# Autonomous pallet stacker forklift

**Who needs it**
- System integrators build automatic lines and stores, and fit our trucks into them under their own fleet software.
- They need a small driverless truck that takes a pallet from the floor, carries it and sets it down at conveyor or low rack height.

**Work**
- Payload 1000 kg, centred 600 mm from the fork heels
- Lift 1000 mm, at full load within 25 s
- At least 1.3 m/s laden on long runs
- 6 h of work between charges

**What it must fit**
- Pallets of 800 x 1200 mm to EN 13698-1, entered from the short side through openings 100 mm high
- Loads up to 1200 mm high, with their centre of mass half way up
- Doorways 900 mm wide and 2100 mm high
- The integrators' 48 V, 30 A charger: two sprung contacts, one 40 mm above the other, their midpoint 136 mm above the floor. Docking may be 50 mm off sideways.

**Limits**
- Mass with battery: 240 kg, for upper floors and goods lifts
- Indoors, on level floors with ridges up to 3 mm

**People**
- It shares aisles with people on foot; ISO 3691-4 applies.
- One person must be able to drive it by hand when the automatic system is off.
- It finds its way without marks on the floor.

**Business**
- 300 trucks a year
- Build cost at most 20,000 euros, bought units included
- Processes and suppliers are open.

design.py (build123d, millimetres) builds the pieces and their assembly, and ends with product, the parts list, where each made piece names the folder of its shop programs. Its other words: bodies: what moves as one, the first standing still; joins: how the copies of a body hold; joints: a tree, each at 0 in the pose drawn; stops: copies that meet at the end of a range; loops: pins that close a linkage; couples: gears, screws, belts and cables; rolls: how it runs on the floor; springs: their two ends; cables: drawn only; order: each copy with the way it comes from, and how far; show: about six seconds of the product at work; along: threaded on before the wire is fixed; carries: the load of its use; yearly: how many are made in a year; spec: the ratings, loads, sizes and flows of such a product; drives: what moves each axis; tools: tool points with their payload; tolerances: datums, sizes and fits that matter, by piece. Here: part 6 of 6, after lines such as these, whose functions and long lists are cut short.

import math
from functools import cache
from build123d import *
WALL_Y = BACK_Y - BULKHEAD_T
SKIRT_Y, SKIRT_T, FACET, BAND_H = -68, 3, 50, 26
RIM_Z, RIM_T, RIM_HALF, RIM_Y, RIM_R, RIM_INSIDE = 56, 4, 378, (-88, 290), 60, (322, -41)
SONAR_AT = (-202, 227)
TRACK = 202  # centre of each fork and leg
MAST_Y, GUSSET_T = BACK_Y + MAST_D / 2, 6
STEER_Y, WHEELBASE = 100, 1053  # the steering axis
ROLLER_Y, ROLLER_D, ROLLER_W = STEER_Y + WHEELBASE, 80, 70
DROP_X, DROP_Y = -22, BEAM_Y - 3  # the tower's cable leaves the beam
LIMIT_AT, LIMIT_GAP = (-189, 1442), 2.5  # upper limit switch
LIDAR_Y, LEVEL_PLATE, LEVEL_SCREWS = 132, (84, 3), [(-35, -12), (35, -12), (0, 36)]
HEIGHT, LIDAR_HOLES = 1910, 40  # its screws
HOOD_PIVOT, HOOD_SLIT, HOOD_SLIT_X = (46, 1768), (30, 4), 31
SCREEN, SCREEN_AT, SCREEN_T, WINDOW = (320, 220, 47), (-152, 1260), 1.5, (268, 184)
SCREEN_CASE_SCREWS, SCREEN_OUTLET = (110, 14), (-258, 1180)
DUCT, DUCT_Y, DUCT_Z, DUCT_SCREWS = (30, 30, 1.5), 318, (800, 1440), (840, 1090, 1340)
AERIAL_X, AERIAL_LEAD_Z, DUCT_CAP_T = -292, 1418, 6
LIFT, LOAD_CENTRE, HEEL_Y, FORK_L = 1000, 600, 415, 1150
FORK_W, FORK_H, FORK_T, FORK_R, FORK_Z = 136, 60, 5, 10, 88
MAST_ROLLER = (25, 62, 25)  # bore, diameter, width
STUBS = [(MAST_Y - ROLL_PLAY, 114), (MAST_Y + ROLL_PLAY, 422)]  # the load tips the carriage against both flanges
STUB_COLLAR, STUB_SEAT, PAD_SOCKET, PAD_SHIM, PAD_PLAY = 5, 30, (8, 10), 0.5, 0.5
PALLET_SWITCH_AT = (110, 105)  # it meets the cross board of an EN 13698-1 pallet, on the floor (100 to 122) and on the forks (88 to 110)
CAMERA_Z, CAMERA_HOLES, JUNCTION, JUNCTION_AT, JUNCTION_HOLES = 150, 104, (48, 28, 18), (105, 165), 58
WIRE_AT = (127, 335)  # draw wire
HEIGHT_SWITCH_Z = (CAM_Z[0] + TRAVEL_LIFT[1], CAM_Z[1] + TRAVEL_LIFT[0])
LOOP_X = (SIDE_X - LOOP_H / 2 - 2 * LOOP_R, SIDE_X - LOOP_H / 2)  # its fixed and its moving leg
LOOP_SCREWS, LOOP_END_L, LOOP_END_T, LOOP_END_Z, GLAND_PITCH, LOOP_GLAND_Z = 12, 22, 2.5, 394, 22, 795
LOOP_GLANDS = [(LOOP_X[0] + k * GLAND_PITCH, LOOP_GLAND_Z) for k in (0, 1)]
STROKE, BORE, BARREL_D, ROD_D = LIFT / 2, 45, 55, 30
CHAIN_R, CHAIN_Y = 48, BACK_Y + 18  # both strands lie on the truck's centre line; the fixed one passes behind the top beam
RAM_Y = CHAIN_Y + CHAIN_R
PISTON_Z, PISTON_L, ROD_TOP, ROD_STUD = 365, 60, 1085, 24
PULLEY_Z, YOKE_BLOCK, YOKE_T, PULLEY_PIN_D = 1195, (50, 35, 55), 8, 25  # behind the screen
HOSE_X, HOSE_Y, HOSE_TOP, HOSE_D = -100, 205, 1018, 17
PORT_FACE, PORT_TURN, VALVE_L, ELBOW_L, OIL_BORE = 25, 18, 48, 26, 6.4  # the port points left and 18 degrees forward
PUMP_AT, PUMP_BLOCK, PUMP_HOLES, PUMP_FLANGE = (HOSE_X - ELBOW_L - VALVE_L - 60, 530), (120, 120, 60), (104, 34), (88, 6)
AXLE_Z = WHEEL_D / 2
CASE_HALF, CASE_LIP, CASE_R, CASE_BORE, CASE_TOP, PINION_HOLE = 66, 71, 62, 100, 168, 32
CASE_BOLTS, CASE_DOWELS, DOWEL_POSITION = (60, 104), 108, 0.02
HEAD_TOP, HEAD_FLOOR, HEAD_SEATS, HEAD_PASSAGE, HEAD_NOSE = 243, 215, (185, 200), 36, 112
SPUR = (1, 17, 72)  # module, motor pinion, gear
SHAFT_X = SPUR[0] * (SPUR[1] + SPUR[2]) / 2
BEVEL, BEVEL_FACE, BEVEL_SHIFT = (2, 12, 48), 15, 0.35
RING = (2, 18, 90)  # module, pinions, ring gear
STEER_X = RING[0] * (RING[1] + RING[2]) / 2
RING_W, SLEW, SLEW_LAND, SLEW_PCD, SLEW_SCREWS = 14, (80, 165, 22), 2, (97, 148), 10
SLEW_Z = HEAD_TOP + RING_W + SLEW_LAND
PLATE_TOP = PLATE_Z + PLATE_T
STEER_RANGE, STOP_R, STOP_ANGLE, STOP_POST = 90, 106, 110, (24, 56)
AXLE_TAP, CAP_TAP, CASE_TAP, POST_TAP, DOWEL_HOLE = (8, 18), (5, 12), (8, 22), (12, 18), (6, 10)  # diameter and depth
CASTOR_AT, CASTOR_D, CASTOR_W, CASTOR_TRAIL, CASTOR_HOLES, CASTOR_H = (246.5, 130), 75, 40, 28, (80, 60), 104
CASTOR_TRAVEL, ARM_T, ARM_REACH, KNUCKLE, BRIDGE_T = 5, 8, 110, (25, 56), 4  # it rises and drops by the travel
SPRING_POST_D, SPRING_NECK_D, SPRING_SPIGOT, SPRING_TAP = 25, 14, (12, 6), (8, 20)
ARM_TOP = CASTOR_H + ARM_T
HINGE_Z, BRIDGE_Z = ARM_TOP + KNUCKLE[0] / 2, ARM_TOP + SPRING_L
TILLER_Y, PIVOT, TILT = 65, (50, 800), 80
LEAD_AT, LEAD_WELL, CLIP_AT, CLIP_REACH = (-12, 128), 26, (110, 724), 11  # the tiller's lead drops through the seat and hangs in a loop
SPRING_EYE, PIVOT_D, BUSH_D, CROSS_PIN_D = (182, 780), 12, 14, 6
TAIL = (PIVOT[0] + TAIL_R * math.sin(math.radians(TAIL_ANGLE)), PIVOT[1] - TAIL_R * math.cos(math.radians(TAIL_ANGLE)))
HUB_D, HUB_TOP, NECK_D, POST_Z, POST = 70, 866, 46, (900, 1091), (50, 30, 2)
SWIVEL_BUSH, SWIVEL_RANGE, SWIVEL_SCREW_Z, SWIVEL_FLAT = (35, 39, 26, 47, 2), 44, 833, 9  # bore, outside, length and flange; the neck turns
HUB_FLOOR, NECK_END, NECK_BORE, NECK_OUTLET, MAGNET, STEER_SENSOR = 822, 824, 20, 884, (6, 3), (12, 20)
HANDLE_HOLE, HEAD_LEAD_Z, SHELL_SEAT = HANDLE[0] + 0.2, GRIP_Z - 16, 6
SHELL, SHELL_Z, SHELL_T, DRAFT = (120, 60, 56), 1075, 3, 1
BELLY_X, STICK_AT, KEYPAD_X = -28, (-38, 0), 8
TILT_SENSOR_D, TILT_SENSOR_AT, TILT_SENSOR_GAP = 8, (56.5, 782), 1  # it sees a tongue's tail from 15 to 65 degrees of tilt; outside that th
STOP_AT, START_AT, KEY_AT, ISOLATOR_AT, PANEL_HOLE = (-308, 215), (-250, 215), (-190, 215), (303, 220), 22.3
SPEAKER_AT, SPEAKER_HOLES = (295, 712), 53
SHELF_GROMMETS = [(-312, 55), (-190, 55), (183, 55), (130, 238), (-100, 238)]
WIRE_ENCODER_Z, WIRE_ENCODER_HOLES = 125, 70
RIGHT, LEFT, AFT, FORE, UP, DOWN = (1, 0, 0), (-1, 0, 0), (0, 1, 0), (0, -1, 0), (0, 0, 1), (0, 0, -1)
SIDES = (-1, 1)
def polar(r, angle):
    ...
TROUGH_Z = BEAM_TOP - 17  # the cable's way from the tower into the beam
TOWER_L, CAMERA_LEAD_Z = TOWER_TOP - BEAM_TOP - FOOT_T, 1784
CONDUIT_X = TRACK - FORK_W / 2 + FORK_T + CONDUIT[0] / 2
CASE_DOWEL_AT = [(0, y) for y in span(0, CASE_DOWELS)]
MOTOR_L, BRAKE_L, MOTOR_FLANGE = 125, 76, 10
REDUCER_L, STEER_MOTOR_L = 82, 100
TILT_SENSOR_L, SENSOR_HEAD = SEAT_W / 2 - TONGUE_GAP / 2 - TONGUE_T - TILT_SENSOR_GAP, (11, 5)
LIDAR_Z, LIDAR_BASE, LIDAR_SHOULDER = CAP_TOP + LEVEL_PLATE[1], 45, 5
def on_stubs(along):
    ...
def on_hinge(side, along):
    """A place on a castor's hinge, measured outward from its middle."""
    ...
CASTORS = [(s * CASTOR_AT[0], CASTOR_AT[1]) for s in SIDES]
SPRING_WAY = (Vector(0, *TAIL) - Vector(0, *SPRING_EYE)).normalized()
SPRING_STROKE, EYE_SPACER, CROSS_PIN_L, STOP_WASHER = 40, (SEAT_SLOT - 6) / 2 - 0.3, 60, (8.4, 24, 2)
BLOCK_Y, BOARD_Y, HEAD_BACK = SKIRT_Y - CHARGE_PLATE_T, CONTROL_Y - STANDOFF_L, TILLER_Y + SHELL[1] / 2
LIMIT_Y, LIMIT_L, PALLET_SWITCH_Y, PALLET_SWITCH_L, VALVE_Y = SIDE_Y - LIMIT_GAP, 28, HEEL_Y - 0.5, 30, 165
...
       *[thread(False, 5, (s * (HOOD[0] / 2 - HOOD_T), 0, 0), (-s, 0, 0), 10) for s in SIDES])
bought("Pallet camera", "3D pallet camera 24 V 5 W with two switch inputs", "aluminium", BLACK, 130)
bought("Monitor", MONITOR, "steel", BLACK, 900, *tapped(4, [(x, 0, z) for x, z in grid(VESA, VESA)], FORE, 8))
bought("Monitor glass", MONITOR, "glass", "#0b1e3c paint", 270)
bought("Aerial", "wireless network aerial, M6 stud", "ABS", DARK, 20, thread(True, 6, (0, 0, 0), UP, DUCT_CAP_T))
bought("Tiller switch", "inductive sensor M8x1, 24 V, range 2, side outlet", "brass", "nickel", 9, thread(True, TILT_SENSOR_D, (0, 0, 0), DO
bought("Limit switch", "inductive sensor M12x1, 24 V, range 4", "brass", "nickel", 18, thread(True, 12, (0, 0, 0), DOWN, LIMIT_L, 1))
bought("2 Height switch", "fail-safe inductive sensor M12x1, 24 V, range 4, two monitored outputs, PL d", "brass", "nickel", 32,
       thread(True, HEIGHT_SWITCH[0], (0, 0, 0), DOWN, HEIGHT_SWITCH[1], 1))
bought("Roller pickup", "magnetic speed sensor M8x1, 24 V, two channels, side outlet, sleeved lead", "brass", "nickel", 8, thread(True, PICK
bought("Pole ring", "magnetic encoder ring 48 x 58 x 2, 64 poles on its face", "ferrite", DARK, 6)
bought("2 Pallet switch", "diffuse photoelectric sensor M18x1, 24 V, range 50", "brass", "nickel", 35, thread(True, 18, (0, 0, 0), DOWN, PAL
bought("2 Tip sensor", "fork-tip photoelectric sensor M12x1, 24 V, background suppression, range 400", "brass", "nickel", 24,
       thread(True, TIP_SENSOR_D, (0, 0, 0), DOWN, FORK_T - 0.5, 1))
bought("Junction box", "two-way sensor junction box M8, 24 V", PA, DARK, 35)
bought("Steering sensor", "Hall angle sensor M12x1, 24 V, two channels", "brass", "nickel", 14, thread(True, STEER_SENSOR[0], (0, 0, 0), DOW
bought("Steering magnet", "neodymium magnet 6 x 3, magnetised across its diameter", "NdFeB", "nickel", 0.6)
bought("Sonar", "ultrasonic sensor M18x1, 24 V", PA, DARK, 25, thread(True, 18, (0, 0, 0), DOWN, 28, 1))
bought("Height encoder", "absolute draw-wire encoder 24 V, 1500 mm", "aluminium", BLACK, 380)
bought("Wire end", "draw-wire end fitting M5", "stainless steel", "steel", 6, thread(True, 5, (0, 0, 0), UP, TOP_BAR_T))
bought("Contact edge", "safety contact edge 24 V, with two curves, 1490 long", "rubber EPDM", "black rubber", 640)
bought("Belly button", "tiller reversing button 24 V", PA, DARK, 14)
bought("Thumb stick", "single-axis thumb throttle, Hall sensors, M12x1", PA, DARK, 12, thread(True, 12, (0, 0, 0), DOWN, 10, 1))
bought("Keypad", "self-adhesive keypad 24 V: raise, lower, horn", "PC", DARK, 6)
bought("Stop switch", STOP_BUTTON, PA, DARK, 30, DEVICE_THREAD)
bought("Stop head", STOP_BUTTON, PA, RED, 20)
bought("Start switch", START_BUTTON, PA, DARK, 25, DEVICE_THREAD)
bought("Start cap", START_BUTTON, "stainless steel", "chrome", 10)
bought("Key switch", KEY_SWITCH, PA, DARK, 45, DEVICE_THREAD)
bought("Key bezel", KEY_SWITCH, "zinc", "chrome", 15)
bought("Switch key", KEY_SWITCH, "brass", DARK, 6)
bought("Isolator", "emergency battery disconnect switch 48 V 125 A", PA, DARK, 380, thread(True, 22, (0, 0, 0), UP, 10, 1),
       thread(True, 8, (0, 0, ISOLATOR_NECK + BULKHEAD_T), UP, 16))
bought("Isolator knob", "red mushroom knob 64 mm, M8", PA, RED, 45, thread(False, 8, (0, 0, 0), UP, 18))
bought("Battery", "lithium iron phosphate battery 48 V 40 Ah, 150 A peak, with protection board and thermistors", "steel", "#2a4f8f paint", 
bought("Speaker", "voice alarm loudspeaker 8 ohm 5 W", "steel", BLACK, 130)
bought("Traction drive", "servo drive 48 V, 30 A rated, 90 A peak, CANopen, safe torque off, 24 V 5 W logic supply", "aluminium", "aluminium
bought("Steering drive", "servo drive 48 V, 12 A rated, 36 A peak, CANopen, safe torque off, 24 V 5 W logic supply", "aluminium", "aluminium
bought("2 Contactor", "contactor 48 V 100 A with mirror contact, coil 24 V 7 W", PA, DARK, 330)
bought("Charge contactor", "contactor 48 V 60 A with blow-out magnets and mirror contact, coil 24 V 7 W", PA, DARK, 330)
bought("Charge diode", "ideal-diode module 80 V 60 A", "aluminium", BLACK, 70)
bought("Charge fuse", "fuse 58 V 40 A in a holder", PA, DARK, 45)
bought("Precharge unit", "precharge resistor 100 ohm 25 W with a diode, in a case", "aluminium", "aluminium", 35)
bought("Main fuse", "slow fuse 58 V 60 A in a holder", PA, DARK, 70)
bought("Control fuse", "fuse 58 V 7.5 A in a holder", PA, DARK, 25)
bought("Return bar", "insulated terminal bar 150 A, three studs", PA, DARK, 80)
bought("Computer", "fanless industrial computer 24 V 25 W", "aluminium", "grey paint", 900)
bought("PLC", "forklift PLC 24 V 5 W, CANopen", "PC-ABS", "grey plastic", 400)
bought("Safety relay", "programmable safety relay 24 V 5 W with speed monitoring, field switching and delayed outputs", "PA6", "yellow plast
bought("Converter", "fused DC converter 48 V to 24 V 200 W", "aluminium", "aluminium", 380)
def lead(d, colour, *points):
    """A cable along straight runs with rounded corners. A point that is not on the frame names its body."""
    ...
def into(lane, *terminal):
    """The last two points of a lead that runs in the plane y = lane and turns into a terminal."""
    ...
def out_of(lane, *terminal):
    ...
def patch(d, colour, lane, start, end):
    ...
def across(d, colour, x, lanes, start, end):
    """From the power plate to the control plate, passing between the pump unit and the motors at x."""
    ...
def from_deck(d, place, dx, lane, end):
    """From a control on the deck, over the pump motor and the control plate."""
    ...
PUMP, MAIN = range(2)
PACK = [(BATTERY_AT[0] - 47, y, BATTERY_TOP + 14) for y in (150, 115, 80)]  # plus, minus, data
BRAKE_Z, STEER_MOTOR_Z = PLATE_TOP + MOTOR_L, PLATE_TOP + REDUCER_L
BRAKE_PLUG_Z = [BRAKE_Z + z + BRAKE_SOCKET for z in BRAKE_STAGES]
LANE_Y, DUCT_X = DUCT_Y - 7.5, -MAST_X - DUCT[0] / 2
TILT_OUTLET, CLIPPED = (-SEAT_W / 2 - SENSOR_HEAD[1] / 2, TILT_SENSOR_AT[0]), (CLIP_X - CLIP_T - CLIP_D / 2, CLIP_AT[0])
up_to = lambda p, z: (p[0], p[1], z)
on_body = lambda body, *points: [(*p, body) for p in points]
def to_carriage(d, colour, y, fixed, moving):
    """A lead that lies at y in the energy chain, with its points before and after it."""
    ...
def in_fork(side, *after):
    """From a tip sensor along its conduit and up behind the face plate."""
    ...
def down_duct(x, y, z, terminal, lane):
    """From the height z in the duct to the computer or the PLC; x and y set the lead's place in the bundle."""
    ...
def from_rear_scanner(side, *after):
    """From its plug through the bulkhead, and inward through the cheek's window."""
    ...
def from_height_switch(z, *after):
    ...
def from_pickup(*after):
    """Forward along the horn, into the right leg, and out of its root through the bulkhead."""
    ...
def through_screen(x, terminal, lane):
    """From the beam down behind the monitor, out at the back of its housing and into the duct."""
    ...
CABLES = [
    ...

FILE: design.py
    patch(5, "grey", 9, ("PLC", "outputs"), ("Output board", "inputs")),
    patch(5, "green", 36, ("PLC", "computer"), ("Computer", "plc")),
    across(5, "purple", -110, (185, 42), ("Steering drive", "bus"), ("PLC", "bus")),
    patch(5, "purple", 183, ("Steering drive", "bus"), ("Traction drive", "bus")),
    lead(4, "purple", PACK[2], up_to(PACK[2], 680), (160, 45, 680), *into(45, "PLC", "battery")),
    lead(9, "orange", *out_of(168, "Traction drive", "motor"), (-72, 125, 375), (-72, 14, PLATE_TOP + 105), (0, 14, PLATE_TOP + 105), (0, STEER_Y - 48, PLATE_TOP + 105)),
    lead(5, "green", *out_of(178, "Traction drive", "encoder"), (-58, 140, 430), (-58, 40, BRAKE_Z + BRAKE_L + 13), (0, 40, BRAKE_Z + BRAKE_L + 13),
         (0, STEER_Y - 35, BRAKE_Z + BRAKE_L + 13)),
    lead(7, "orange", *out_of(175, "Steering drive", "motor"), (56, 140, 460), (56, 32, STEER_MOTOR_Z + 81), (STEER_X, 32, STEER_MOTOR_Z + 81),
         (STEER_X, STEER_Y - 38, STEER_MOTOR_Z + 81)),
    lead(5, "green", *out_of(175, "Steering drive", "encoder"), (62, 140, 500), (62, 45, STEER_MOTOR_Z + STEER_MOTOR_L + 13),
         (STEER_X, 45, STEER_MOTOR_Z + STEER_MOTOR_L + 13), (STEER_X, STEER_Y - 31, STEER_MOTOR_Z + STEER_MOTOR_L + 13)),
    lead(5, "grey", (-STEER_X, STEER_Y, PLATE_TOP + 54), (-STEER_X, STEER_Y, 400), (-120, 40, 500), *into(40, "PLC", "angle")),
    *[lead(4, "grey", *out_of(lane, "Output board", name), (-120, y, 360), (-60, y, z), (0, y, z), (0, STEER_Y - 46, z))
      for name, lane, y, z in (("brake1", 62, 24, BRAKE_PLUG_Z[0]), ("brake2", 55, 10, BRAKE_PLUG_Z[1]))],
    lead(4, "grey", *out_of(68, "Output board", "valve"), (-135, 68, 350), (-95, 135, 480), (-95, VALVE_Y, PUMP_AT[1]), (PUMP_SIDE + 54, VALVE_Y, PUMP_AT[1])),
    *[lead(4, "grey", *out_of(lane, "Output board", name), (-140, lane, 354), (x, 70, 420), (x, 160, 570), *into(178, "Contactor", "coil", copy))
      for name, copy, lane, x in (("pump", PUMP, 74, -88), ("main", MAIN, 79, -82))],
    lead(4, "grey", *out_of(84, "Output board", "charge"), (-140, 84, 356), (-74, 80, 420), (-74, 134, 570), *into(134, "Charge contactor", "coil")),
    across(4, "yellow", -66, (181, 30), ("Traction drive", "stop"), ("Safety relay", "drives")),
    across(4, "yellow", -52, (190, 25), ("Steering drive", "stop"), ("Safety relay", "drives")),
    *[across(3, "yellow", x, lanes, ("Contactor", "mirror", copy), ("Safety relay", "feedback")) for copy, x, lanes in ((PUMP, -70, (184, 36)), (MAIN, -66, (149, 14)))],
    across(3, "yellow", -92, (138, 27), ("Charge contactor", "mirror"), ("Safety relay", "feedback")),
    across(4, "green", -94, (185, 20), ("Traction drive", "encoder"), ("Safety relay", "motion")),
    patch(4, "grey", 12, ("PLC", "angle"), ("Safety relay", "motion")),
    from_deck(3, (KEY_AT[0], KEY_AT[1] + 5), 0, 12, ("Safety relay", "buttons")),
    from_deck(5, STOP_AT, 0, 18, ("Safety relay", "buttons")),
    from_deck(4, START_AT, 6, 24, ("Safety relay", "buttons")),
    lead(5, "yellow", (-273.1, 16.9, 125), (-255, 35, 125), (-255, 25, 225), (-312, 55, 260), (-312, 55, 345), (-312, 24, 385), *into(24, "Safety relay", "scanners")),
    lead(5, "yellow", (273.1, 16.9, 125), (255, 35, 125), (225, -40, 236), (190, -50, 236), (-160, -50, 236), (-184, -10, 245), (-193, 58, 250),
         (-193, 58, 335), (-240, 18, 400), *into(18, "Safety relay", "scanners")),
    from_rear_scanner(-1, (-100, 220, 225), (*SHELF_GROMMETS[4], 280), (*SHELF_GROMMETS[4], 342), (-129, 140, 362), (-133, 44, 390), *into(31, "Safety relay", "scanners")),
    from_rear_scanner(1, (125, 220, 225), (125.5, 238, 280), (125.5, 238, 335), (-80, 205, 335), (-80, 30, 372), *into(24, "Safety relay", "scanners")),
    from_pickup((190, 200, 195), (134.5, 200, 195), (134.5, 238, 280), (134.5, 238, 326), (115, 183, 326), (-74, 183, 326), (-74, 30, 380),
                *into(26, "Safety relay", "roller")),
    from_height_switch(HEIGHT_SWITCH_Z[0], (160, 200, 320), (-65, 200, 320), (-65, 31, 425), *into(20, "Safety relay", "height")),
    from_height_switch(HEIGHT_SWITCH_Z[1], (150, 140, 630), (-100, 20, 560), *into(16, "Safety relay", "height")),
    lead(3, "yellow", (-250, RIM_Y[0] + 8, 46), (-250, -28, 46), (-150, -28, 46), (-150, -36, 218), (-180, -36, 218), (-186, 57, 218), (-186, 57, 330), (-235, 30, 400),
         *into(30, "Safety relay", "guards")),
    lead(4, "grey", (SONAR_AT[0], SKIRT_Y + 28, SONAR_AT[1]), (SONAR_AT[0], 0, SONAR_AT[1]), (-190, 51, 235), (-190, 51, 335), (-240, 40, 420),
         *into(40, "PLC", "sonar")),
    lead(4, "grey", (WIRE_AT[0] + 20, 285, WIRE_ENCODER_Z + 30), (WIRE_AT[0] + 20, 285, 175), (130, 285, 200), (130, 238, 200), (130, 238, 342),
         (100, 190, 342), (-70, 170, 345), (-135, 140, 380), (-135, 48, 480), *into(48, "PLC", "height")),
    lead(3, "grey", (SPEAKER_AT[0], WALL_Y - 33, SPEAKER_AT[1]), (SPEAKER_AT[0], 180, SPEAKER_AT[1]), (150, 25, 670), *into(25, "Computer", "speaker")),
    lead(3, "black", up_to(TILT_OUTLET, TILT_SENSOR_AT[1] - SENSOR_HEAD[0] / 2), up_to(TILT_OUTLET, 755), (-70, 55, 755), (-125, 37, 700), *into(37, "Safety relay", "buttons")),
    lead(5, "black", *on_body("tiller head", (-0.8, HEAD_BACK, HEAD_LEAD_Z), (-0.8, TILLER_Y - 3, HEAD_LEAD_Z), (0, TILLER_Y - 3, NECK_OUTLET), (0, LEAD_AT[1], NECK_OUTLET)),
         (*LEAD_AT, 805), (*LEAD_AT, 670), (6, 136, 620), (-28, 119, 585), (-62, 102, 620), (*CLIPPED, 670),  # this loop pays out as the tiller tilts and turns
         (*CLIPPED, 755), (-90, 90, 755), (-115, 35, 690), *into(35, "PLC", "tiller")),
    lead(1.5, "green", *on_body("tiller head", (0, TILLER_Y, NECK_END + STEER_SENSOR[1]), (5, TILLER_Y, NECK_OUTLET), (2.5, TILLER_Y, HEAD_LEAD_Z), (2.5, HEAD_BACK, HEAD_LEAD_Z))),
    *[lead(1.5, colour, *[(x, y, z, "tiller head") for x, y, z in ((BELLY_X + u, TILLER_Y + 9, 1096), (BELLY_X + u, 86, 1096), (v, 86, HEAD_LEAD_Z + w),
        (v, HEAD_BACK, HEAD_LEAD_Z + w))])
      for colour, u, v, w in (("red", 4, -3.5, 2), ("black", 12, 0, 4))],
    lead(1.5, "blue", *[(x, y, z, "tiller head") for x, y, z in ((STICK_AT[0], HEAD_BACK - 10, SHELL_Z), (STICK_AT[0], 77, SHELL_Z),
        (-27, 86, HEAD_LEAD_Z - 2), (-3.5, 86, HEAD_LEAD_Z - 2), (-3.5, HEAD_BACK, HEAD_LEAD_Z - 2))]),
    lead(6, "black", (0, LIDAR_Y, LIDAR_Z), (0, LIDAR_Y, TROUGH_Z), (0, DROP_Y + 3, TROUGH_Z), (DROP_X + 1.5, DROP_Y, 1440),
         *through_screen(0, ("Computer", "tower"), 32)),
    lead(4, "black", (0, HOOD_PIVOT[0] + 15, CAMERA_LEAD_Z - 3), (0, LIDAR_Y - 7, CAMERA_LEAD_Z), (0, LIDAR_Y - 7, LIDAR_Z)),
    lead(3, "black", (LIMIT_AT[0], LIMIT_Y - LIMIT_L, LIMIT_AT[1]), (LIMIT_AT[0], 235, LIMIT_AT[1]), (DROP_X - 3.1, DROP_Y, LIMIT_AT[1]),
         *through_screen(4.6, ("PLC", "limit"), 28)),
    lead(4, "black", (SCREEN_AT[0] - 85, 238, 1215), (SCREEN_OUTLET[0] - 4, 238, 1215), (SCREEN_OUTLET[0] - 4, 238, SCREEN_OUTLET[1]),
         *down_duct(-5, LANE_Y, SCREEN_OUTLET[1], ("Computer", "screen"), 38)),
    lead(3, "black", (AERIAL_X + 6, DUCT_Y, AERIAL_LEAD_Z), (DUCT_X, DUCT_Y, AERIAL_LEAD_Z), *down_duct(0, DUCT_Y + 9, 1395, ("Computer", "aerial"), 44)),
    to_carriage(6, "black", MAST_Y - 4, [*out_of(30, "Computer", "carriage"), (78, 24, 668), (LOOP_GLANDS[0][0], 200, LOOP_GLAND_Z), (LOOP_GLANDS[0][0], MAST_Y - 4, LOOP_GLAND_Z)],
                [(LOOP_X[1], MAST_Y - 4, 430), (LOOP_X[1], 382, 430), (LOOP_X[1], 382, 222), (20, 396, 200), (20, 396, CAMERA_Z + 14)]),
    to_carriage(5, "yellow", MAST_Y + 4, [*out_of(12, "Safety relay", "guards"), (-150, 12, 640), (100, 14, 655), (LOOP_GLANDS[1][0], 200, LOOP_GLAND_Z),
                                          (LOOP_GLANDS[1][0], 296, LOOP_GLAND_Z), (LOOP_X[0], MAST_Y + 4, 786)],
                [(LOOP_X[1], MAST_Y + 4, 422), (LOOP_X[1], 388, 422), (LOOP_X[1], 388, 210), (JUNCTION_AT[0], 398, 210), (JUNCTION_AT[0], 398, JUNCTION_AT[1] + JUNCTION[1] / 2)]),
    in_fork(-1, (-CONDUIT_X, 401, 174), (JUNCTION_AT[0] - JUNCTION[0] / 2, 401, 174)),
    in_fork(1, (CONDUIT_X, 395, 156), (JUNCTION_AT[0] + JUNCTION[0] / 2, 395, 156)),
    *[lead(4, "black", *on_body("carriage", *[(s * PALLET_SWITCH_AT[0], y, PALLET_SWITCH_AT[1]) for y in (PALLET_SWITCH_Y - PALLET_SWITCH_L, 366)],
                                (s * 70, 366, CAMERA_Z), (s * 66, 395, CAMERA_Z), (s * 44, 395, CAMERA_Z))) for s in SIDES],
]


# ---------------------------------------------------------------- joins, joints and order

def joined(how, names, *others):
    """Shares the copies of each other name out among the copies of names, in turn."""
    pairs = []
    for other in others:
        a, b = every(names), every(other)
        many = max(len(a), len(b))
        pairs += [[a[k * len(a) // many], b[k * len(b) // many], how] for k in range(many)]
    return pairs


UPRIGHTS, CHEEKS, PANELS = "Left upright, Right upright", "Left cheek, Right cheek", "Left panel, Right panel"
JOINS = [
    *joined("weld", "Bulkhead", "Shelf", CHEEKS, UPRIGHTS, "Leg", "Leg doubler", "Cross rail", "Pedestal cap", "Castor bridge", "Scanner hanger", "Battery guide"),
    *joined("weld", "Cross rail", "Tiller bracket"),
    *joined("weld", CHEEKS, "Shelf", "Drive lug", "Baffle", "Slot liner"),
    *joined("weld", "Baffle", "Castor bridge"),
    *joined("weld", "Castor arm", "Castor knuckle", "Spring post"),
    *joined("weld", "Shelf", "Battery guide", "Baffle"),
    *joined("weld", "Leg", "Leg doubler", "Leg diaphragm", "Base tube", "Mast gusset", "Roller horn"),
    *[[channel, doubler, "weld"] for channel, doubler in zip(every(UPRIGHTS), every("Leg doubler")[1::2])],
    *joined("weld", UPRIGHTS, "Mast gusset"),
    *joined("weld", "Left upright", "Screen lug"),
    *joined("weld", "Pedestal", "Base tube", "Pedestal cap"),
    *joined("weld", "Fork", "Fork nose", "Fork rib", "Fork conduit", "Face plate", "Carriage side"),  # 6 mm fillets at the heels, their toes ground smooth
    *joined("weld", "Face plate", "Fork rib", "Carriage side", "Top bar", "Anchor bar"),
    *joined("weld", "Top bar", "Fork rib", "Carriage side", "Anchor bar"),
    *joined("weld", "Carriage side", "Stub"),
    ["Carriage side-2", "Height cam-1", "weld"],
    *[["Anchor bar-1", rib, "weld"] for rib in every("Fork rib")[1:3]],
    *joined("weld", "Barrel", "Cylinder base", "Barrel lug"),
    *joined("clamp", "Barrel", "Barrel strap"),
    *joined("weld", "Yoke block", "Yoke cheek"),
    *joined("weld", "Beam", "Nut bar", "Left beam end", "Right beam end", "Mast stop"),
    *joined("weld", "Left beam end, Right beam end", "Mast stop"),
    *joined("weld", "Tower foot", "Tower strap", "Tower rib", "Trough", "Tower"),
    *joined("weld", "Tower strap", "Tower rib", "Trough"),
    *joined("weld", "Tower crown", "Tower", "Tower cap"),
    *joined("weld", "Tower cap", "Camera hood"),
    *joined("weld", "Duct", "Duct cap"),
    *joined("weld", "Skirt", "Skirt band"),
    *joined("weld", "Tiller hub", "Tongue"),
    *joined("weld", "Tiller post", "Tiller neck", "Handlebar"),
    *joined("press", "Load roller core", "Roller bearing outer"),
    *joined("press", "Differential", "Axle bearing inner"),
    *joined("press", "Half shaft", "Wheel bearing inner"),
    *joined("press", "Axle cap", "Axle bearing outer"),
    *joined("press", "Castor knuckle", "Knuckle bush"),
    *joined("press", "Castor bridge", "Castor pin"),
    *joined("press", "Tiller hub", "Swivel bush"),
    *joined("press", "Gear head", "Pinion bearing outer", "Head dowel"),
    *joined("press", "Gear case", "Case dowel"),
    *joined("press", "Bevel pinion", "Pinion bearing inner"),
    ["Roller pin-1", "Roller horn-1", "press"], ["Roller pin-2", "Roller horn-4", "press"], ["Pulley pin-1", "Yoke cheek-1", "press"],
    ["Leg bush-1", "Roller horn-4", "press"], ["Leg bush-2", "Leg diaphragm-2", "press"],
    *joined("press", "Ring gear", "Motor seal"),
    *joined("press", "Drive plate", "Ring dowel"),
    *joined("press", "Gland", "Gland bush", "Wiper"),
    *joined("press", "Pulley", "Pulley bush"),
    *joined("press", "Tongue", "Pivot bush", "Tail pin"),
    *joined("press", "Tiller seat", "Pivot pin", "Tiller stop pin", "Eye pin"),
    *joined("press", "Handlebar", "Grip"),
    *joined("press", PANELS, "Panel clinch nut"),
    *joined("press", "Bulkhead", "Wall clinch nut", "Back clinch nut", "Deck clinch nut"),
    *joined("press", "Skirt", "Upper skirt nut", "Lower skirt nut"),
    *joined("press", "Screen back", "Screen clinch nut", "Lip clinch nut"),
    *joined("press", "Power plate", "Power clinch nut"),
    *joined("press", "Control plate", "Control clinch nut", "Pillar clinch nut", "Flange clinch nut"),
    *joined("press", "Stub", "Thrust pad"),
    *[pair for shaft, clip in [("Roller pin", "Roller circlip"), ("Chain pin", "Chain pin clip"), ("Stub", "Stub circlip"), ("Pulley pin", "Pulley circlip"),
                               ("Pivot pin", "Pivot circlip"), ("Castor pin", "Castor circlip"), ("Axle cap", "Wheel circlip")]
      for pair in joined("snap", shaft, clip)],
    *joined("snap", "Piston", "Guide ring"),
    *[pair for wall, ring in [("Bulkhead", "Wall"), ("Shelf", "Shelf"), ("Screen back", "Outlet"), ("Screen case", "Inlet"), ("Beam", "Beam"), ("Tower", "Tower"),
                              ("Duct", "Duct"), ("Tiller post", "Post"), ("Tiller bracket", "Bracket")]
      for pair in joined("snap", wall, f"{ring} grommet")],
    *joined("glue", "Rim", "Contact edge"),
    *joined("glue", "Rear shell", "Keypad"),
    *joined("glue", "Magnet carrier", "Tiller hub", "Steering magnet"),
    ["Load roller core-2", "Pole ring-1", "glue"],
    *joined("glue", "Skirt", "Skirt tie"),
    *joined("glue", "Face plate", "Carriage tie"),
    ["Carriage side-2", "Side tie-1", "glue"],
]

HANDS = ("left", "right")
MAST_ROLLERS = [f"{hand} {height} mast roller" for hand in HANDS for height in ("lower", "upper")]
CASTOR_ARM = "Castor arm, Castor knuckle, Knuckle bush, Spring post, Stop washer, Stop screw, Castor plate, Castor screw"
CASTOR_SWING = round(math.degrees(CASTOR_TRAVEL / (ARM_REACH + SPRING_POST_D / 2)), 1)

BODIES = {
    "frame": ["Bulkhead-1"],
    "steer": every("Gear case, Gear head, Cap shim, Axle cap, Axle cap screw, Axle bearing outer, Wheel bearing outer, Wheel circlip, Pinion bearing outer, Case dowel, "
                   "Head dowel, Case bolt, Ring gear, Motor seal, Slewing ring inner, Inner ring screw"),
    "wheels": every("Differential, Half shaft, Side gear key, Wheel key, Axle bearing inner, Wheel bearing inner, Drive wheel centre, Drive tyre, Wheel washer, Wheel screw"),
    "pinion shaft": every("Bevel pinion, Pinion bearing inner, Spur key, Spur gear, Pinion nut"),
    "traction rotor": every("Traction rotor"),
    "steering pinion": every("Steering output, Steering key, Steer pinion, Steer set screw"),
    "encoder pinion": every("Angle encoder shaft, Encoder pinion, Encoder set screw"),
    "ram": every("Piston, Piston seal, Guide ring, Rod, Yoke block, Yoke cheek, Pulley pin, Pulley circlip"),
    "pulley": every("Pulley, Pulley bush"),
    "carriage": every("Fork, Fork nose, Fork rib, Carriage side, Face plate, Top bar, Anchor bar, Fork conduit, Tip sensor, Stub, Mast roller inner, Stub circlip, Pad shim, "
                      "Thrust pad, Pallet camera, Camera screw, Pallet switch, Pallet switch nut, Junction box, Junction screw, Carriage tie, Side tie, Wire end, Height cam")
                + [f"{name}-2" for name in ("Chain anchor", "Chain end", "Chain pin", "Chain pin clip", "Anchor top nut", "Anchor nut", "Anchor lock nut", "Energy chain end")]
                + every("Energy chain screw")[2:],
    "tiller": every("Tiller hub, Tongue, Pivot bush, Tail pin, Swivel bush, Magnet carrier, Steering magnet, Swivel screw"),
    "tiller head": every("Tiller neck, Steering sensor, Sensor set screw, Neck gland, Tiller post, Handlebar, Front shell, Rear shell, Shell screw, Grip, Belly button, Thumb stick, "
                         "Stick nut, Keypad, Post grommet"),
    "spring tube": every("Gas spring tube"),
    "spring rod": every("Gas spring rod"),
    **{name: [f"Mast roller outer-{k + 1}"] for k, name in enumerate(MAST_ROLLERS)},
    **{f"{hand} load roller": [f"Load roller core-{k + 1}", f"Load roller tyre-{k + 1}", *every("Roller bearing outer")[2 * k:2 * k + 2], *every("Pole ring")[:k]]
       for k, hand in enumerate(HANDS)},
    **{f"{hand} castor arm": [copy for name in CASTOR_ARM.split(", ") for copy in every(name)[k * COUNT[name] // 2:(k + 1) * COUNT[name] // 2]]
       for k, hand in enumerate(HANDS)},
    **{f"{hand} castor": [f"Castor fork-{k + 1}"] for k, hand in enumerate(HANDS)},
    **{f"{hand} castor wheel": [f"Castor wheel-{k + 1}"] for k, hand in enumerate(HANDS)},
}


def joint(name, kind, on, point, axis, moves=None, **more):
    return {"name": name, "type": kind, "on": on, "moves": moves or name, "at": list(point), "axis": list(axis), **more}


JOINTS = [
    joint("steer", "hinge", "frame", (0, STEER_Y, SLEW_Z + SLEW[2] / 2), UP, range=[-STEER_RANGE, STEER_RANGE]),
    joint("traction", "hinge", "steer", (0, STEER_Y, AXLE_Z), RIGHT, "wheels"),
    joint("pinion shaft", "hinge", "steer", (SHAFT_X, STEER_Y, HEAD_SEATS[0]), UP),
    joint("traction rotor", "hinge", "steer", (0, STEER_Y, PLATE_TOP), UP),  # it runs in the fixed motor, on the steering axis
    joint("steering pinion", "hinge", "frame", (STEER_X, STEER_Y, PLATE_TOP), UP),
    joint("encoder pinion", "hinge", "frame", (-STEER_X, STEER_Y, PLATE_TOP), UP),
    joint("lift", "slide", "frame", (0, MAST_Y, STUBS[0][1]), UP, "carriage", range=[0, LIFT]),
    joint("ram", "slide", "frame", (0, RAM_Y, PISTON_Z), UP, range=[0, STROKE]),
    joint("pulley", "hinge", "ram", (0, RAM_Y, PULLEY_Z), RIGHT),
    joint("tiller", "hinge", "frame", (0, *PIVOT), RIGHT, range=[0, TILT], holds_by="hand"),
    joint("tiller swivel", "hinge", "tiller", (0, TILLER_Y, HUB_TOP), UP, "tiller head", range=[-SWIVEL_RANGE, SWIVEL_RANGE], holds_by="hand"),
    joint("spring tube", "hinge", "frame", (0, *SPRING_EYE), RIGHT),
    joint("spring rod", "slide", "spring tube", (0, *SPRING_EYE), SPRING_WAY, range=[3 - SPRING_STROKE, 3]),
    *[joint(name, "hinge", "carriage", place.position, RIGHT) for name, place in zip(MAST_ROLLERS, on_stubs(STUB_COLLAR + MAST_ROLLER[2] / 2))],
    *[joint(f"{hand} load roller", "hinge", "frame", (s * TRACK, ROLLER_Y, ROLLER_D / 2), RIGHT) for s, hand in zip(SIDES, HANDS)],
    *[joint(f"{hand} castor arm", "hinge", "frame", on_hinge(s, 0), RIGHT, range=[-CASTOR_SWING, CASTOR_SWING], holds_by="load")
      for s, hand in zip(SIDES, HANDS)],  # a castor rises over a ridge and drops into a hollow
    *[joint(f"{hand} castor", "hinge", f"{hand} castor arm", (x, y, CASTOR_H - 17), UP) for (x, y), hand in zip(CASTORS, HANDS)],
    *[joint(f"{hand} castor wheel", "hinge", f"{hand} castor", (x, y + CASTOR_TRAIL, CASTOR_D / 2), RIGHT) for (x, y), hand in zip(CASTORS, HANDS)],
]


def put(names, way=None, travel=60, only=None):
    """One step; only picks some of the copies."""
    copies = [names] if names[0] == "@" else every(names)
    step = {"put": copies if only is None else [copies[k] for k in only]}
    return step if way is None else {**step, "from": list(way), "travel": travel}


def routed(names, *moves):
    """One step in several straight moves, from its place outward."""
    return {**put(names), "path": [list(move) for move in moves]}


def outward(names, travel=60):
    """The left half of the copies comes from the left, the right half from the right."""
    half = len(every(names)) // 2
    return [put(names, LEFT, travel, range(half)), put(names, RIGHT, travel, range(half, 2 * half))]


def unit(names, way, travel, k=0):
    """One copy each of the parts of a bought unit."""
    return {"put": [f"{name}-{k + 1}" for name in names.split(", ")], "from": list(way), "travel": travel}


def group(name, *steps):
    return {"group": name, "steps": list(steps)}


def load_roller(k):
    name, inward, out = f"{HANDS[k]} load roller", (-SIDES[k], 0, 0), (SIDES[k], 0, 0)
    bearing = "Roller bearing outer, Roller bearing inner"
    return [group(name, {"put": [f"Load roller core-{k + 1}", f"Load roller tyre-{k + 1}"]}, unit(bearing, out, 30, 2 * k), put("Inner spacer", inward, 80, [k]),
                  unit(bearing, inward, 30, 2 * k + 1), put("Outer spacer", out, 20, [2 * k]), put("Outer spacer", inward, 20, [2 * k + 1]),
                  *[put("Pole ring", out, 20)][:k]),
            put("@" + name, AFT, 120), put("Roller pin", out, 130, [k]), put("Roller circlip", inward, 20, [k])]


def half_shaft(k):
    name, out = f"{HANDS[k]} half shaft", (SIDES[k], 0, 0)
    return [group(name, put("Half shaft", only=[k]), put("Side gear key", UP, 20, [k]), unit("Wheel bearing outer, Wheel bearing inner", out, 50, k),
                  put("Wheel key", UP, 20, [k])),
            put("@" + name, out, 100), put("Wheel circlip", out, 30, [k])]


def castor(k):
    name, out, inward = f"{HANDS[k]} castor", (SIDES[k], 0, 0), (-SIDES[k], 0, 0)
    return [group(name, put("Castor arm", only=[k]), put("Castor knuckle", UP, 20, [k]), put("Spring post", UP, 20, [k]), put("Knuckle bush", LEFT, 20, [2 * k]),
                  put("Knuckle bush", RIGHT, 20, [2 * k + 1]), unit("Castor plate, Castor fork, Castor wheel", DOWN, 20, k),
                  put("Castor screw", DOWN, 30, range(4 * k, 4 * k + 4)), put("Castor spring", UP, 80, [k])),
            put("@" + name, DOWN, 200), put("Castor pin", out, 80, [k]), put("Castor circlip", inward, 20, [k]), put("Stop washer", out, 110, [k]), put("Stop screw", UP, 160, [k])]


def cheek(k):
    """The lug is welded on at the bench, from both sides."""
    name = CHEEKS.split(", ")[k]
    return [group(name, put(name), put("Drive lug", (-SIDES[k], 0, 0), 30, [k])), put("@" + name, FORE, 350)]


def leg(k):
    name = f"{HANDS[k]} leg"
    return [group(name, put("Leg", only=[k]), put("Leg diaphragm", FORE, 100, [k]), put("Leg doubler", DOWN, 20, [2 * k]), put("Leg doubler", UP, 20, [2 * k + 1])),
            put("@" + name, AFT)]


def axle_cap(k):
    name, out, inward = f"{HANDS[k]} axle cap", (SIDES[k], 0, 0), (-SIDES[k], 0, 0)
    return [group(name, put("Axle cap", only=[k]), put("Axle bearing outer", inward, 30, [k]), put("Cap shim", inward, 20, [k])),
            put("@" + name, out, 70)]


def anchor(k):
    name = f"anchor {k + 1}"
    return [group(name, put("Chain anchor", only=[k]), put("Anchor top nut", DOWN, 60, [k])), put("@" + name, UP, 70),
            put("Anchor nut", DOWN, 30, [k]), put("Anchor lock nut", DOWN, 30, [k])]


def side_panel(k):
    name = PANELS.split(", ")[k]
    return [group(name, put(name), put("Panel clinch nut", UP, 20, [2 * k, 2 * k + 1])), put("@" + name, (SIDES[k], 0, 0), 80)]


SET_WAY, PORT_OUT = (*polar(1, 90 + 180 / RING[1]), 0), (*polar(1, 180 + PORT_TURN), 0)
# Screws in the drive module, the mast and the tiller, and both ends of the rod, go in with thread-locker. The gear housing is packed with grease and its faces sealed.
ORDER = [
    put("Bulkhead"), put("Wall clinch nut", FORE, 20), put("Back clinch nut", AFT, 20), put("Deck clinch nut", DOWN, 20),
    put("Shelf", FORE, 120), *cheek(0), *cheek(1), put("Baffle", FORE, 160), *outward("Castor bridge", 150),
    put("Slot liner", FORE, 80), put("Battery guide", FORE, 340), put("Cross rail", FORE, 120), put("Tiller bracket", FORE, 340),
    *leg(0), *leg(1),
    put("Base tube", UP, 800), put(UPRIGHTS, UP, 800), *outward("Mast gusset", 130), put("Pedestal", AFT, 100),
    put("Pedestal cap", AFT, 100), put("Roller horn", AFT, 130), put("Screen lug", FORE), put("Scanner hanger", AFT, 100),
    put("Leg bush", RIGHT, 30, [0]), put("Leg bush", FORE, 150, [1]),
    put("Wall grommet", FORE, 100), put("Shelf grommet", UP, 100), put("Bracket grommet", UP, 100), put("Cable gland", FORE), put("Cable gland nut", AFT),
    put("Cable clip", LEFT), put("Clip screw", LEFT), put("Cover peg", UP, 20), *load_roller(0), *load_roller(1), *castor(0), *castor(1),
    put("Scanner", FORE, 120, [0, 1]), put("Scanner screw", DOWN, 30), put("Scanner", AFT, 100, [2, 3]), put("Hanger screw", UP, 30), put("Roller pickup", RIGHT, 30),
    put("Height switch", AFT, 80), put("Height switch nut", FORE, 60, [0, 1]), put("Height switch nut", AFT, 20, [2, 3]),

    group("power plate", put("Power plate"), put("Power clinch nut", AFT, 20),
          put("Traction drive, Steering drive, Contactor, Charge contactor, Charge diode, Charge fuse, Precharge unit, Main fuse, Control fuse, Return bar", FORE),
          put("Power unit screw", FORE, 70), put("Plate spacer", AFT, 20)),
    put("@power plate", FORE, 340), put("Power plate screw", FORE, 30),
    group("power unit", put("Pump block, Lowering valve"), put("Flow regulator", RIGHT, 70), put("Elbow", RIGHT, 70, [1]), put("Oil tank", DOWN),
          put("Flange screw", DOWN, 190, range(4)), put("Pump motor", UP), put("Flange screw", UP, 190, range(4, 8))),
    put("@power unit", FORE, 340), put("Pump screw", AFT, 100), put("Riser", UP, 300),
    group("control plate", put("Control plate"), put("Control clinch nut, Pillar clinch nut", AFT, 20), put("Flange clinch nut", FORE, 20),
          put("Computer, PLC, Safety relay, Converter", FORE), put("Control unit screw", FORE, 80), put("Standoff", FORE, 80),
          put("Output board", FORE, 80), put("Board screw", FORE, 80)),
    routed("@control plate", (0, -6, 0), (-230, 0, 0)), put("Control plate screw", AFT, 30),

    group("axle", put("Differential"), *outward("Axle bearing inner", 30)),
    group("gear head", put("Gear head"), put("Pinion bearing outer", DOWN, 40, [0]), put("Pinion bearing outer", UP, 60, [1]),
          group("pinion", put("Bevel pinion"), put("Pinion bearing inner", UP, 90, [0])), put("@pinion", DOWN, 90), put("Pinion bearing inner", UP, 60, [1]),
          put("Spur key", (*polar(1, 180 / BEVEL[1]), 0), 12), put("Spur gear", UP, 40), put("Pinion nut", UP, 20),
          put("Head dowel", UP, 20)),
    group("drive plate", put("Drive plate"), put("Ring dowel", UP, 30),
          unit("Steering reducer, Steering output, Steering motor, Steering motor encoder", UP, 60), put("Reducer screw", DOWN),
          unit("Angle encoder, Angle encoder shaft", UP, 40), put("Angle encoder screw", DOWN), put("Steering key", (*polar(1, 180 / RING[1]), 0), 20),
          put("Steer pinion", DOWN, 40), put("Steer set screw", SET_WAY, 20), put("Encoder pinion", DOWN, 40), put("Encoder set screw", SET_WAY, 20),
          put("Stop post", DOWN), put("Stop post screw", UP, 30)),
    group("drive", put("Gear case"), put("@axle", LEFT, 200), *axle_cap(0), *axle_cap(1), *outward("Axle cap screw"), *half_shaft(0), *half_shaft(1), put("Case dowel", UP, 20),
          put("@gear head", UP, 80), put("Ring gear", UP, 30), put("Case bolt", UP, 120), put("Motor seal", UP, 20),
          unit("Slewing ring inner, Slewing ring outer", UP, 30), put("Inner ring screw", UP, 40),
          put("@drive plate", UP, 80), put("Outer ring screw", UP, 30),
          unit("Traction motor, Traction rotor, Traction brake, Traction encoder", UP, 240), put("Motor screw", UP, 30),
          *[unit("Drive wheel centre, Drive tyre", (s, 0, 0), 70, k) for k, s in enumerate(SIDES)], *outward("Wheel washer"), *outward("Wheel screw")),
    put("@drive", DOWN, 560), put("Drive plate bolt", DOWN, 30),

    group("cylinder", put("Barrel"), put("Cylinder base", DOWN), put("Barrel lug", FORE),
          group("ram", put("Piston"), put("Piston seal", DOWN, 30), put("Guide ring", UP), put("Rod", UP)), put("@ram", UP, 660),
          group("gland", put("Gland"), put("Gland bush", DOWN), put("Wiper", UP, 20)), put("@gland", UP, 200),
          put("Burst valve", PORT_OUT, 30), put("Elbow", PORT_OUT, 30, [0]), *anchor(0)),
    put("Barrel stay", AFT), put("Stay screw", FORE, 30), routed("@cylinder", (0, 0, 12), (0, 150, 0)), put("Barrel strap", AFT), put("Strap screw", AFT, 30),
    put("Energy chain end", RIGHT, 30, [0]), put("Energy chain screw", RIGHT, 30, [0, 1]), put("Hose", UP, 40), put("Height encoder", AFT, 100), put("Height encoder screw", AFT, 100),
    group("carriage", put("Face plate"), put("Fork", DOWN, 90), put("Fork nose", AFT, 30), put("Fork conduit", DOWN), put("Fork rib", FORE, 560), put("Carriage side", FORE, 90),
          put("Anchor bar", FORE, 100), put("Top bar", UP), put("Height cam", FORE, 20), *outward("Stub", 80),
          *[unit("Mast roller inner, Mast roller outer", (SIDES[k // 2], 0, 0), 60, k) for k in range(4)], *outward("Stub circlip"),
          *outward("Pad shim"), *outward("Thrust pad"), *anchor(1), put("Energy chain end", LEFT, 30, [1]), put("Energy chain screw", LEFT, 30, [2, 3]),
          routed("Tip sensor", (0, -15, 0), (0, 0, -60)), put("Junction box", FORE, 130), put("Junction screw", FORE, 130), put("Carriage tie", FORE, 130),
          routed("Side tie", (0, -60, 0), (-60, 0, 0)), put("Pallet camera", FORE, 130), put("Camera screw", FORE, 130), put("Pallet switch", AFT), put("Pallet switch nut", FORE, 130), put("Wire end", DOWN, 30)),
    put("@carriage", UP, 1450),
    group("yoke", put("Yoke block"), put("Yoke cheek", UP, 130)), put("@yoke", UP),
    put("Chain end", UP, 30), put("Chain pin", RIGHT, 40), put("Chain pin clip", DOWN, 10),
    group("pulley", put("Pulley"), put("Pulley bush", RIGHT, 40)), put("@pulley", UP, 100), put("Pulley pin", RIGHT, 70), put("Pulley circlip", LEFT, 20),

    group("screen", put("Screen back"), put("Screen clinch nut", FORE, 20), put("Lip clinch nut", UP, 20, [0, 1]), put("Lip clinch nut", DOWN, 20, [2, 3]),
          put("Outlet grommet", FORE, 20), unit("Monitor, Monitor glass", FORE, 60), put("Monitor screw", AFT, 20), put("Screen case", FORE),
          put("Screen case screw", DOWN, 20, [0, 1]), put("Screen case screw", UP, 20, [2, 3]), put("Inlet grommet", UP, 20)),
    put("@screen", FORE), put("Screen bolt", AFT, 100),
    group("beam", put("Beam"), put("Nut bar", LEFT, 350), put("Left beam end", LEFT), put("Right beam end", RIGHT), put("Mast stop", AFT), put("Limit switch", AFT),
          put("Limit switch nut", AFT), put("Beam grommet", FORE, 60, [0]), put("Beam grommet", DOWN, 60, [1])),
    put("@beam", UP, 80), *outward("Beam screw"),
    group("duct", put("Duct"), put("Duct cap", UP), put("Duct grommet", LEFT, 20), put("Aerial", DOWN, 20), put("Duct spacer", RIGHT, 40)),
    put("@duct", LEFT, 80), put("Duct screw", LEFT),
    group("tower", put("Tower foot"), put("Tower strap", DOWN), put("Tower rib", DOWN), put("Trough", DOWN), put("Tower", UP), put("Tower crown", UP),
          put("Tower cap", UP), put("Camera hood", FORE), put("Tower grommet", FORE, 50), put("Tower camera", DOWN), *outward("Thumb screw", 30),
          group("lidar", {"put": every("Lidar base, Lidar display, Lidar head")}, put("Level plate", DOWN), put("Lidar screw", DOWN, 20)),
          put("@lidar", UP), put("Level set screw", UP, 100), put("Level screw", UP, 100)),
    put("@tower", FORE), put("Tower screw", UP, 30),

    put("Isolator", DOWN, 50), put("Isolator nut", UP), put("Isolator knob", UP), put("Speaker", FORE, 340), put("Speaker screw", FORE),
    unit("Stop switch, Stop head", UP, 70), unit("Start switch, Start cap", UP, 70), unit("Key switch, Key bezel, Switch key", UP, 70), put("Switch nut", DOWN, 44),
    group("tiller head", put("Tiller neck"), put("Tiller post", UP), put("Handlebar", RIGHT, 240), put("Steering sensor", DOWN, 30), put("Sensor set screw", FORE, 20),
          put("Neck gland", AFT, 20), put("Post grommet", AFT, 20), put("Front shell", FORE), put("Belly button", AFT),
          group("rear shell", put("Rear shell"), put("Thumb stick", AFT), put("Stick nut", FORE), put("Keypad", AFT)), put("@rear shell", AFT), put("Shell screw", AFT),
          *outward("Grip", 150)),
    group("tiller", put("Tiller hub"), put("Tongue", DOWN), *outward("Pivot bush"), put("Magnet carrier", UP), put("Steering magnet", UP), put("Swivel bush", UP, 40),
          unit("Gas spring tube, Gas spring rod", DOWN, 40), put("Tail pin", RIGHT, 30), put("@tiller head", UP), put("Swivel screw", AFT, 30)),
    group("tiller mount", put("Tiller seat"), put("@tiller", UP, 80), put("Eye spacer", UP, 40), put("Pivot spacer", FORE), put("Pivot pin", RIGHT, 90),
          put("Pivot circlip", LEFT, 20), put("Eye pin", RIGHT, 80), put("Tiller stop pin", RIGHT, 80), put("Tiller switch", LEFT, 30)),
    routed("@tiller mount", (0, 0, 5), (0, -280, 0)), put("Seat screw", DOWN, 30),

    group("skirt", put("Skirt"), put("Upper skirt nut", DOWN, 20), put("Lower skirt nut", UP, 20), put("Skirt band", FORE), put("Charge plate", FORE),
          group("contacts", put("Charge block"), put("Charge bar", FORE), put("Bar sleeve", AFT, 20), put("Bar washer", AFT, 20), put("Bar screw", AFT, 30)),
          put("@contacts", FORE), put("Block screw", AFT, 110), put("Sonar", FORE), put("Sonar nut", AFT, 110), put("Skirt tie", AFT, 110)),
    put("@skirt", FORE, 140), put("Skirt screw", UP, 15),
    *side_panel(0), *side_panel(1), put("Panel screw", AFT, 30),
    group("rim", put("Rim"), put("Contact edge", DOWN, 30)), put("@rim", DOWN, 80), put("Rim screw", DOWN, 30),
    put("Battery", FORE, 340), put("Battery clamp", FORE, 340), put("Clamp screw", FORE, 30),
    routed("Cover", (0, 0, 6), (0, -280, 0)), put("Cover screw", UP, 30),
]

product = {
    "name": "Autonomous pallet stacker",
    "yearly": 300,
    "pieces": PIECES,
    "bodies": BODIES,
    "joins": JOINS,
    "joints": JOINTS,
    "stops": [{"joint": "lift", "at": 0, "between": ["Carriage side-1", "Leg doubler-2"]},
              {"joint": "lift", "at": LIFT, "between": ["Carriage side-1", "Mast stop-1"]},
              {"joint": "ram", "at": 0, "between": ["Piston-1", "Cylinder base-1"]},
              {"joint": "ram", "at": STROKE, "between": ["Piston-1", "Gland-1"]},
              {"joint": "tiller", "at": 0, "between": ["Tiller hub-1", "Tiller seat-1"]},
              {"joint": "tiller", "at": TILT, "between": ["Tongue-1", "Tiller stop pin-1"]},
              *[{"joint": "tiller swivel", "at": s * SWIVEL_RANGE, "between": ["Tiller neck-1", "Swivel screw-1"]} for s in SIDES],
              *[{"joint": f"{hand} castor arm", "at": s * CASTOR_SWING, "between": [f"{name}-{k + 1}", f"Castor bridge-{k + 1}"]}
                for k, hand in enumerate(HANDS) for s, name in zip(SIDES, ("Spring post", "Stop washer"))]],
    "springs": [{"copy": f"Castor spring-{k + 1}", "from": ["frame", [x, y, BRIDGE_Z]], "to": [f"{hand} castor arm", [x, y, ARM_TOP]]}
                for k, (hand, (x, y)) in enumerate(zip(HANDS, CASTORS))],
    "loops": [{"between": ["spring rod", "tiller"], "at": [0, *TAIL], "axis": list(RIGHT)}],
    "couples": [
        {"follows": "pinion shaft", "drive": "traction", "ratio": BEVEL[2] / BEVEL[1], "between": ["Bevel pinion-1", "Differential-1"]},
        {"follows": "traction rotor", "drive": "pinion shaft", "ratio": -SPUR[2] / SPUR[1], "between": ["Traction rotor-1", "Spur gear-1"]},
        {"follows": "steering pinion", "drive": "steer", "ratio": -RING[2] / RING[1], "between": ["Steer pinion-1", "Ring gear-1"]},
        {"follows": "encoder pinion", "drive": "steer", "ratio": -RING[2] / RING[1], "between": ["Encoder pinion-1", "Ring gear-1"]},
        {"follows": "ram", "drive": "lift", "ratio": STROKE / LIFT, "cable": True},  # the ram drives the forks by the chain
        *[{"follows": name, "drive": "lift", "between": [f"Mast roller outer-{k + 1}", every(UPRIGHTS)[k // 2]], "friction": True}
          for k, name in enumerate(MAST_ROLLERS)],
    ],
    "drives": [
        {"joint": "traction", "by": ["Traction motor-1", "Traction rotor-1"], "rated": 50, "peak": 150, "speed": 1040, "brake": True, "with": "steer"},
        {"joint": "steer", "by": ["Steering reducer-1", "Steering output-1"], "rated": 190, "peak": 300, "speed": 90},
        # 100 mm/s empty, about 55 laden; the check and lowering valves hold the load as a brake would
        {"joint": "lift", "by": ["Barrel-1", "Piston-1"], "rated": 11000, "peak": 11800, "speed": 100, "brake": True},
    ],

    "tools": [{"on": "Fork-1", "at": [0, HEEL_Y + LOAD_CENTRE, FORK_Z], "payload_kg": 1000}],
    "rolls": {"along": list(FORE), "driven_by": "traction",
              "wheels": [["traction", *every("Drive tyre")], *[[f"{hand} load roller", f"Load roller tyre-{k + 1}"] for k, hand in enumerate(HANDS)],
                         *[[f"{hand} castor wheel", f"Castor wheel-{k + 1}"] for k, hand in enumerate(HANDS)]]},
    "carries": [{"on": every("Fork"), "newtons": 9810}],
    "tolerances": {name: {"features": [{"at": [x, y, z], "d": DOWEL_HOLE[0], "size": "H7", "position": DOWEL_POSITION} for z in levels for x, y in CASE_DOWEL_AT]}
                   for name, levels in (("Gear case", [CASE_TOP - AXLE_Z]), ("Gear head", [CASE_TOP, HEAD_TOP]), ("Ring gear", [0]))},  # two round dowels in each joint
    "cables": CABLES,
    "order": ORDER,
    "show": [{"move": {"traction": -360}, "seconds": 1.2}, {"move": {"lift": LIFT, "pulley": math.degrees(STROKE / CHAIN_R)}, "seconds": 1.8},
             {"move": {"traction": 0}, "seconds": 1}, {"move": {"lift": 0, "pulley": 0}, "seconds": 1.2},
             {"move": {"steer": 75, "tiller": 50, "tiller swivel": 37}, "seconds": 0.8}, {"move": {"steer": 0, "tiller": 0, "tiller swivel": 0}, "seconds": 0.6}],
    "spec": {"grams": 240000, "size": [None, None, HEIGHT], "volts": 48, "watts": 240, "run_hours": 6,  # the mean draw of a laden shift
             "loads": [{"in": "Barrel-1", "bar": 160}], "mates": [["Cylinder base-1", "G1/4"], ["Screen back-1", "VESA 75"]],
             "flows": [{"of": "oil", "bar": 160, "in": [PUMP_SIDE - 20, HOSE_Y, PUMP_AT[1]], "out": [0, RAM_Y, PISTON_Z + 1], "bore": 6}]},
}
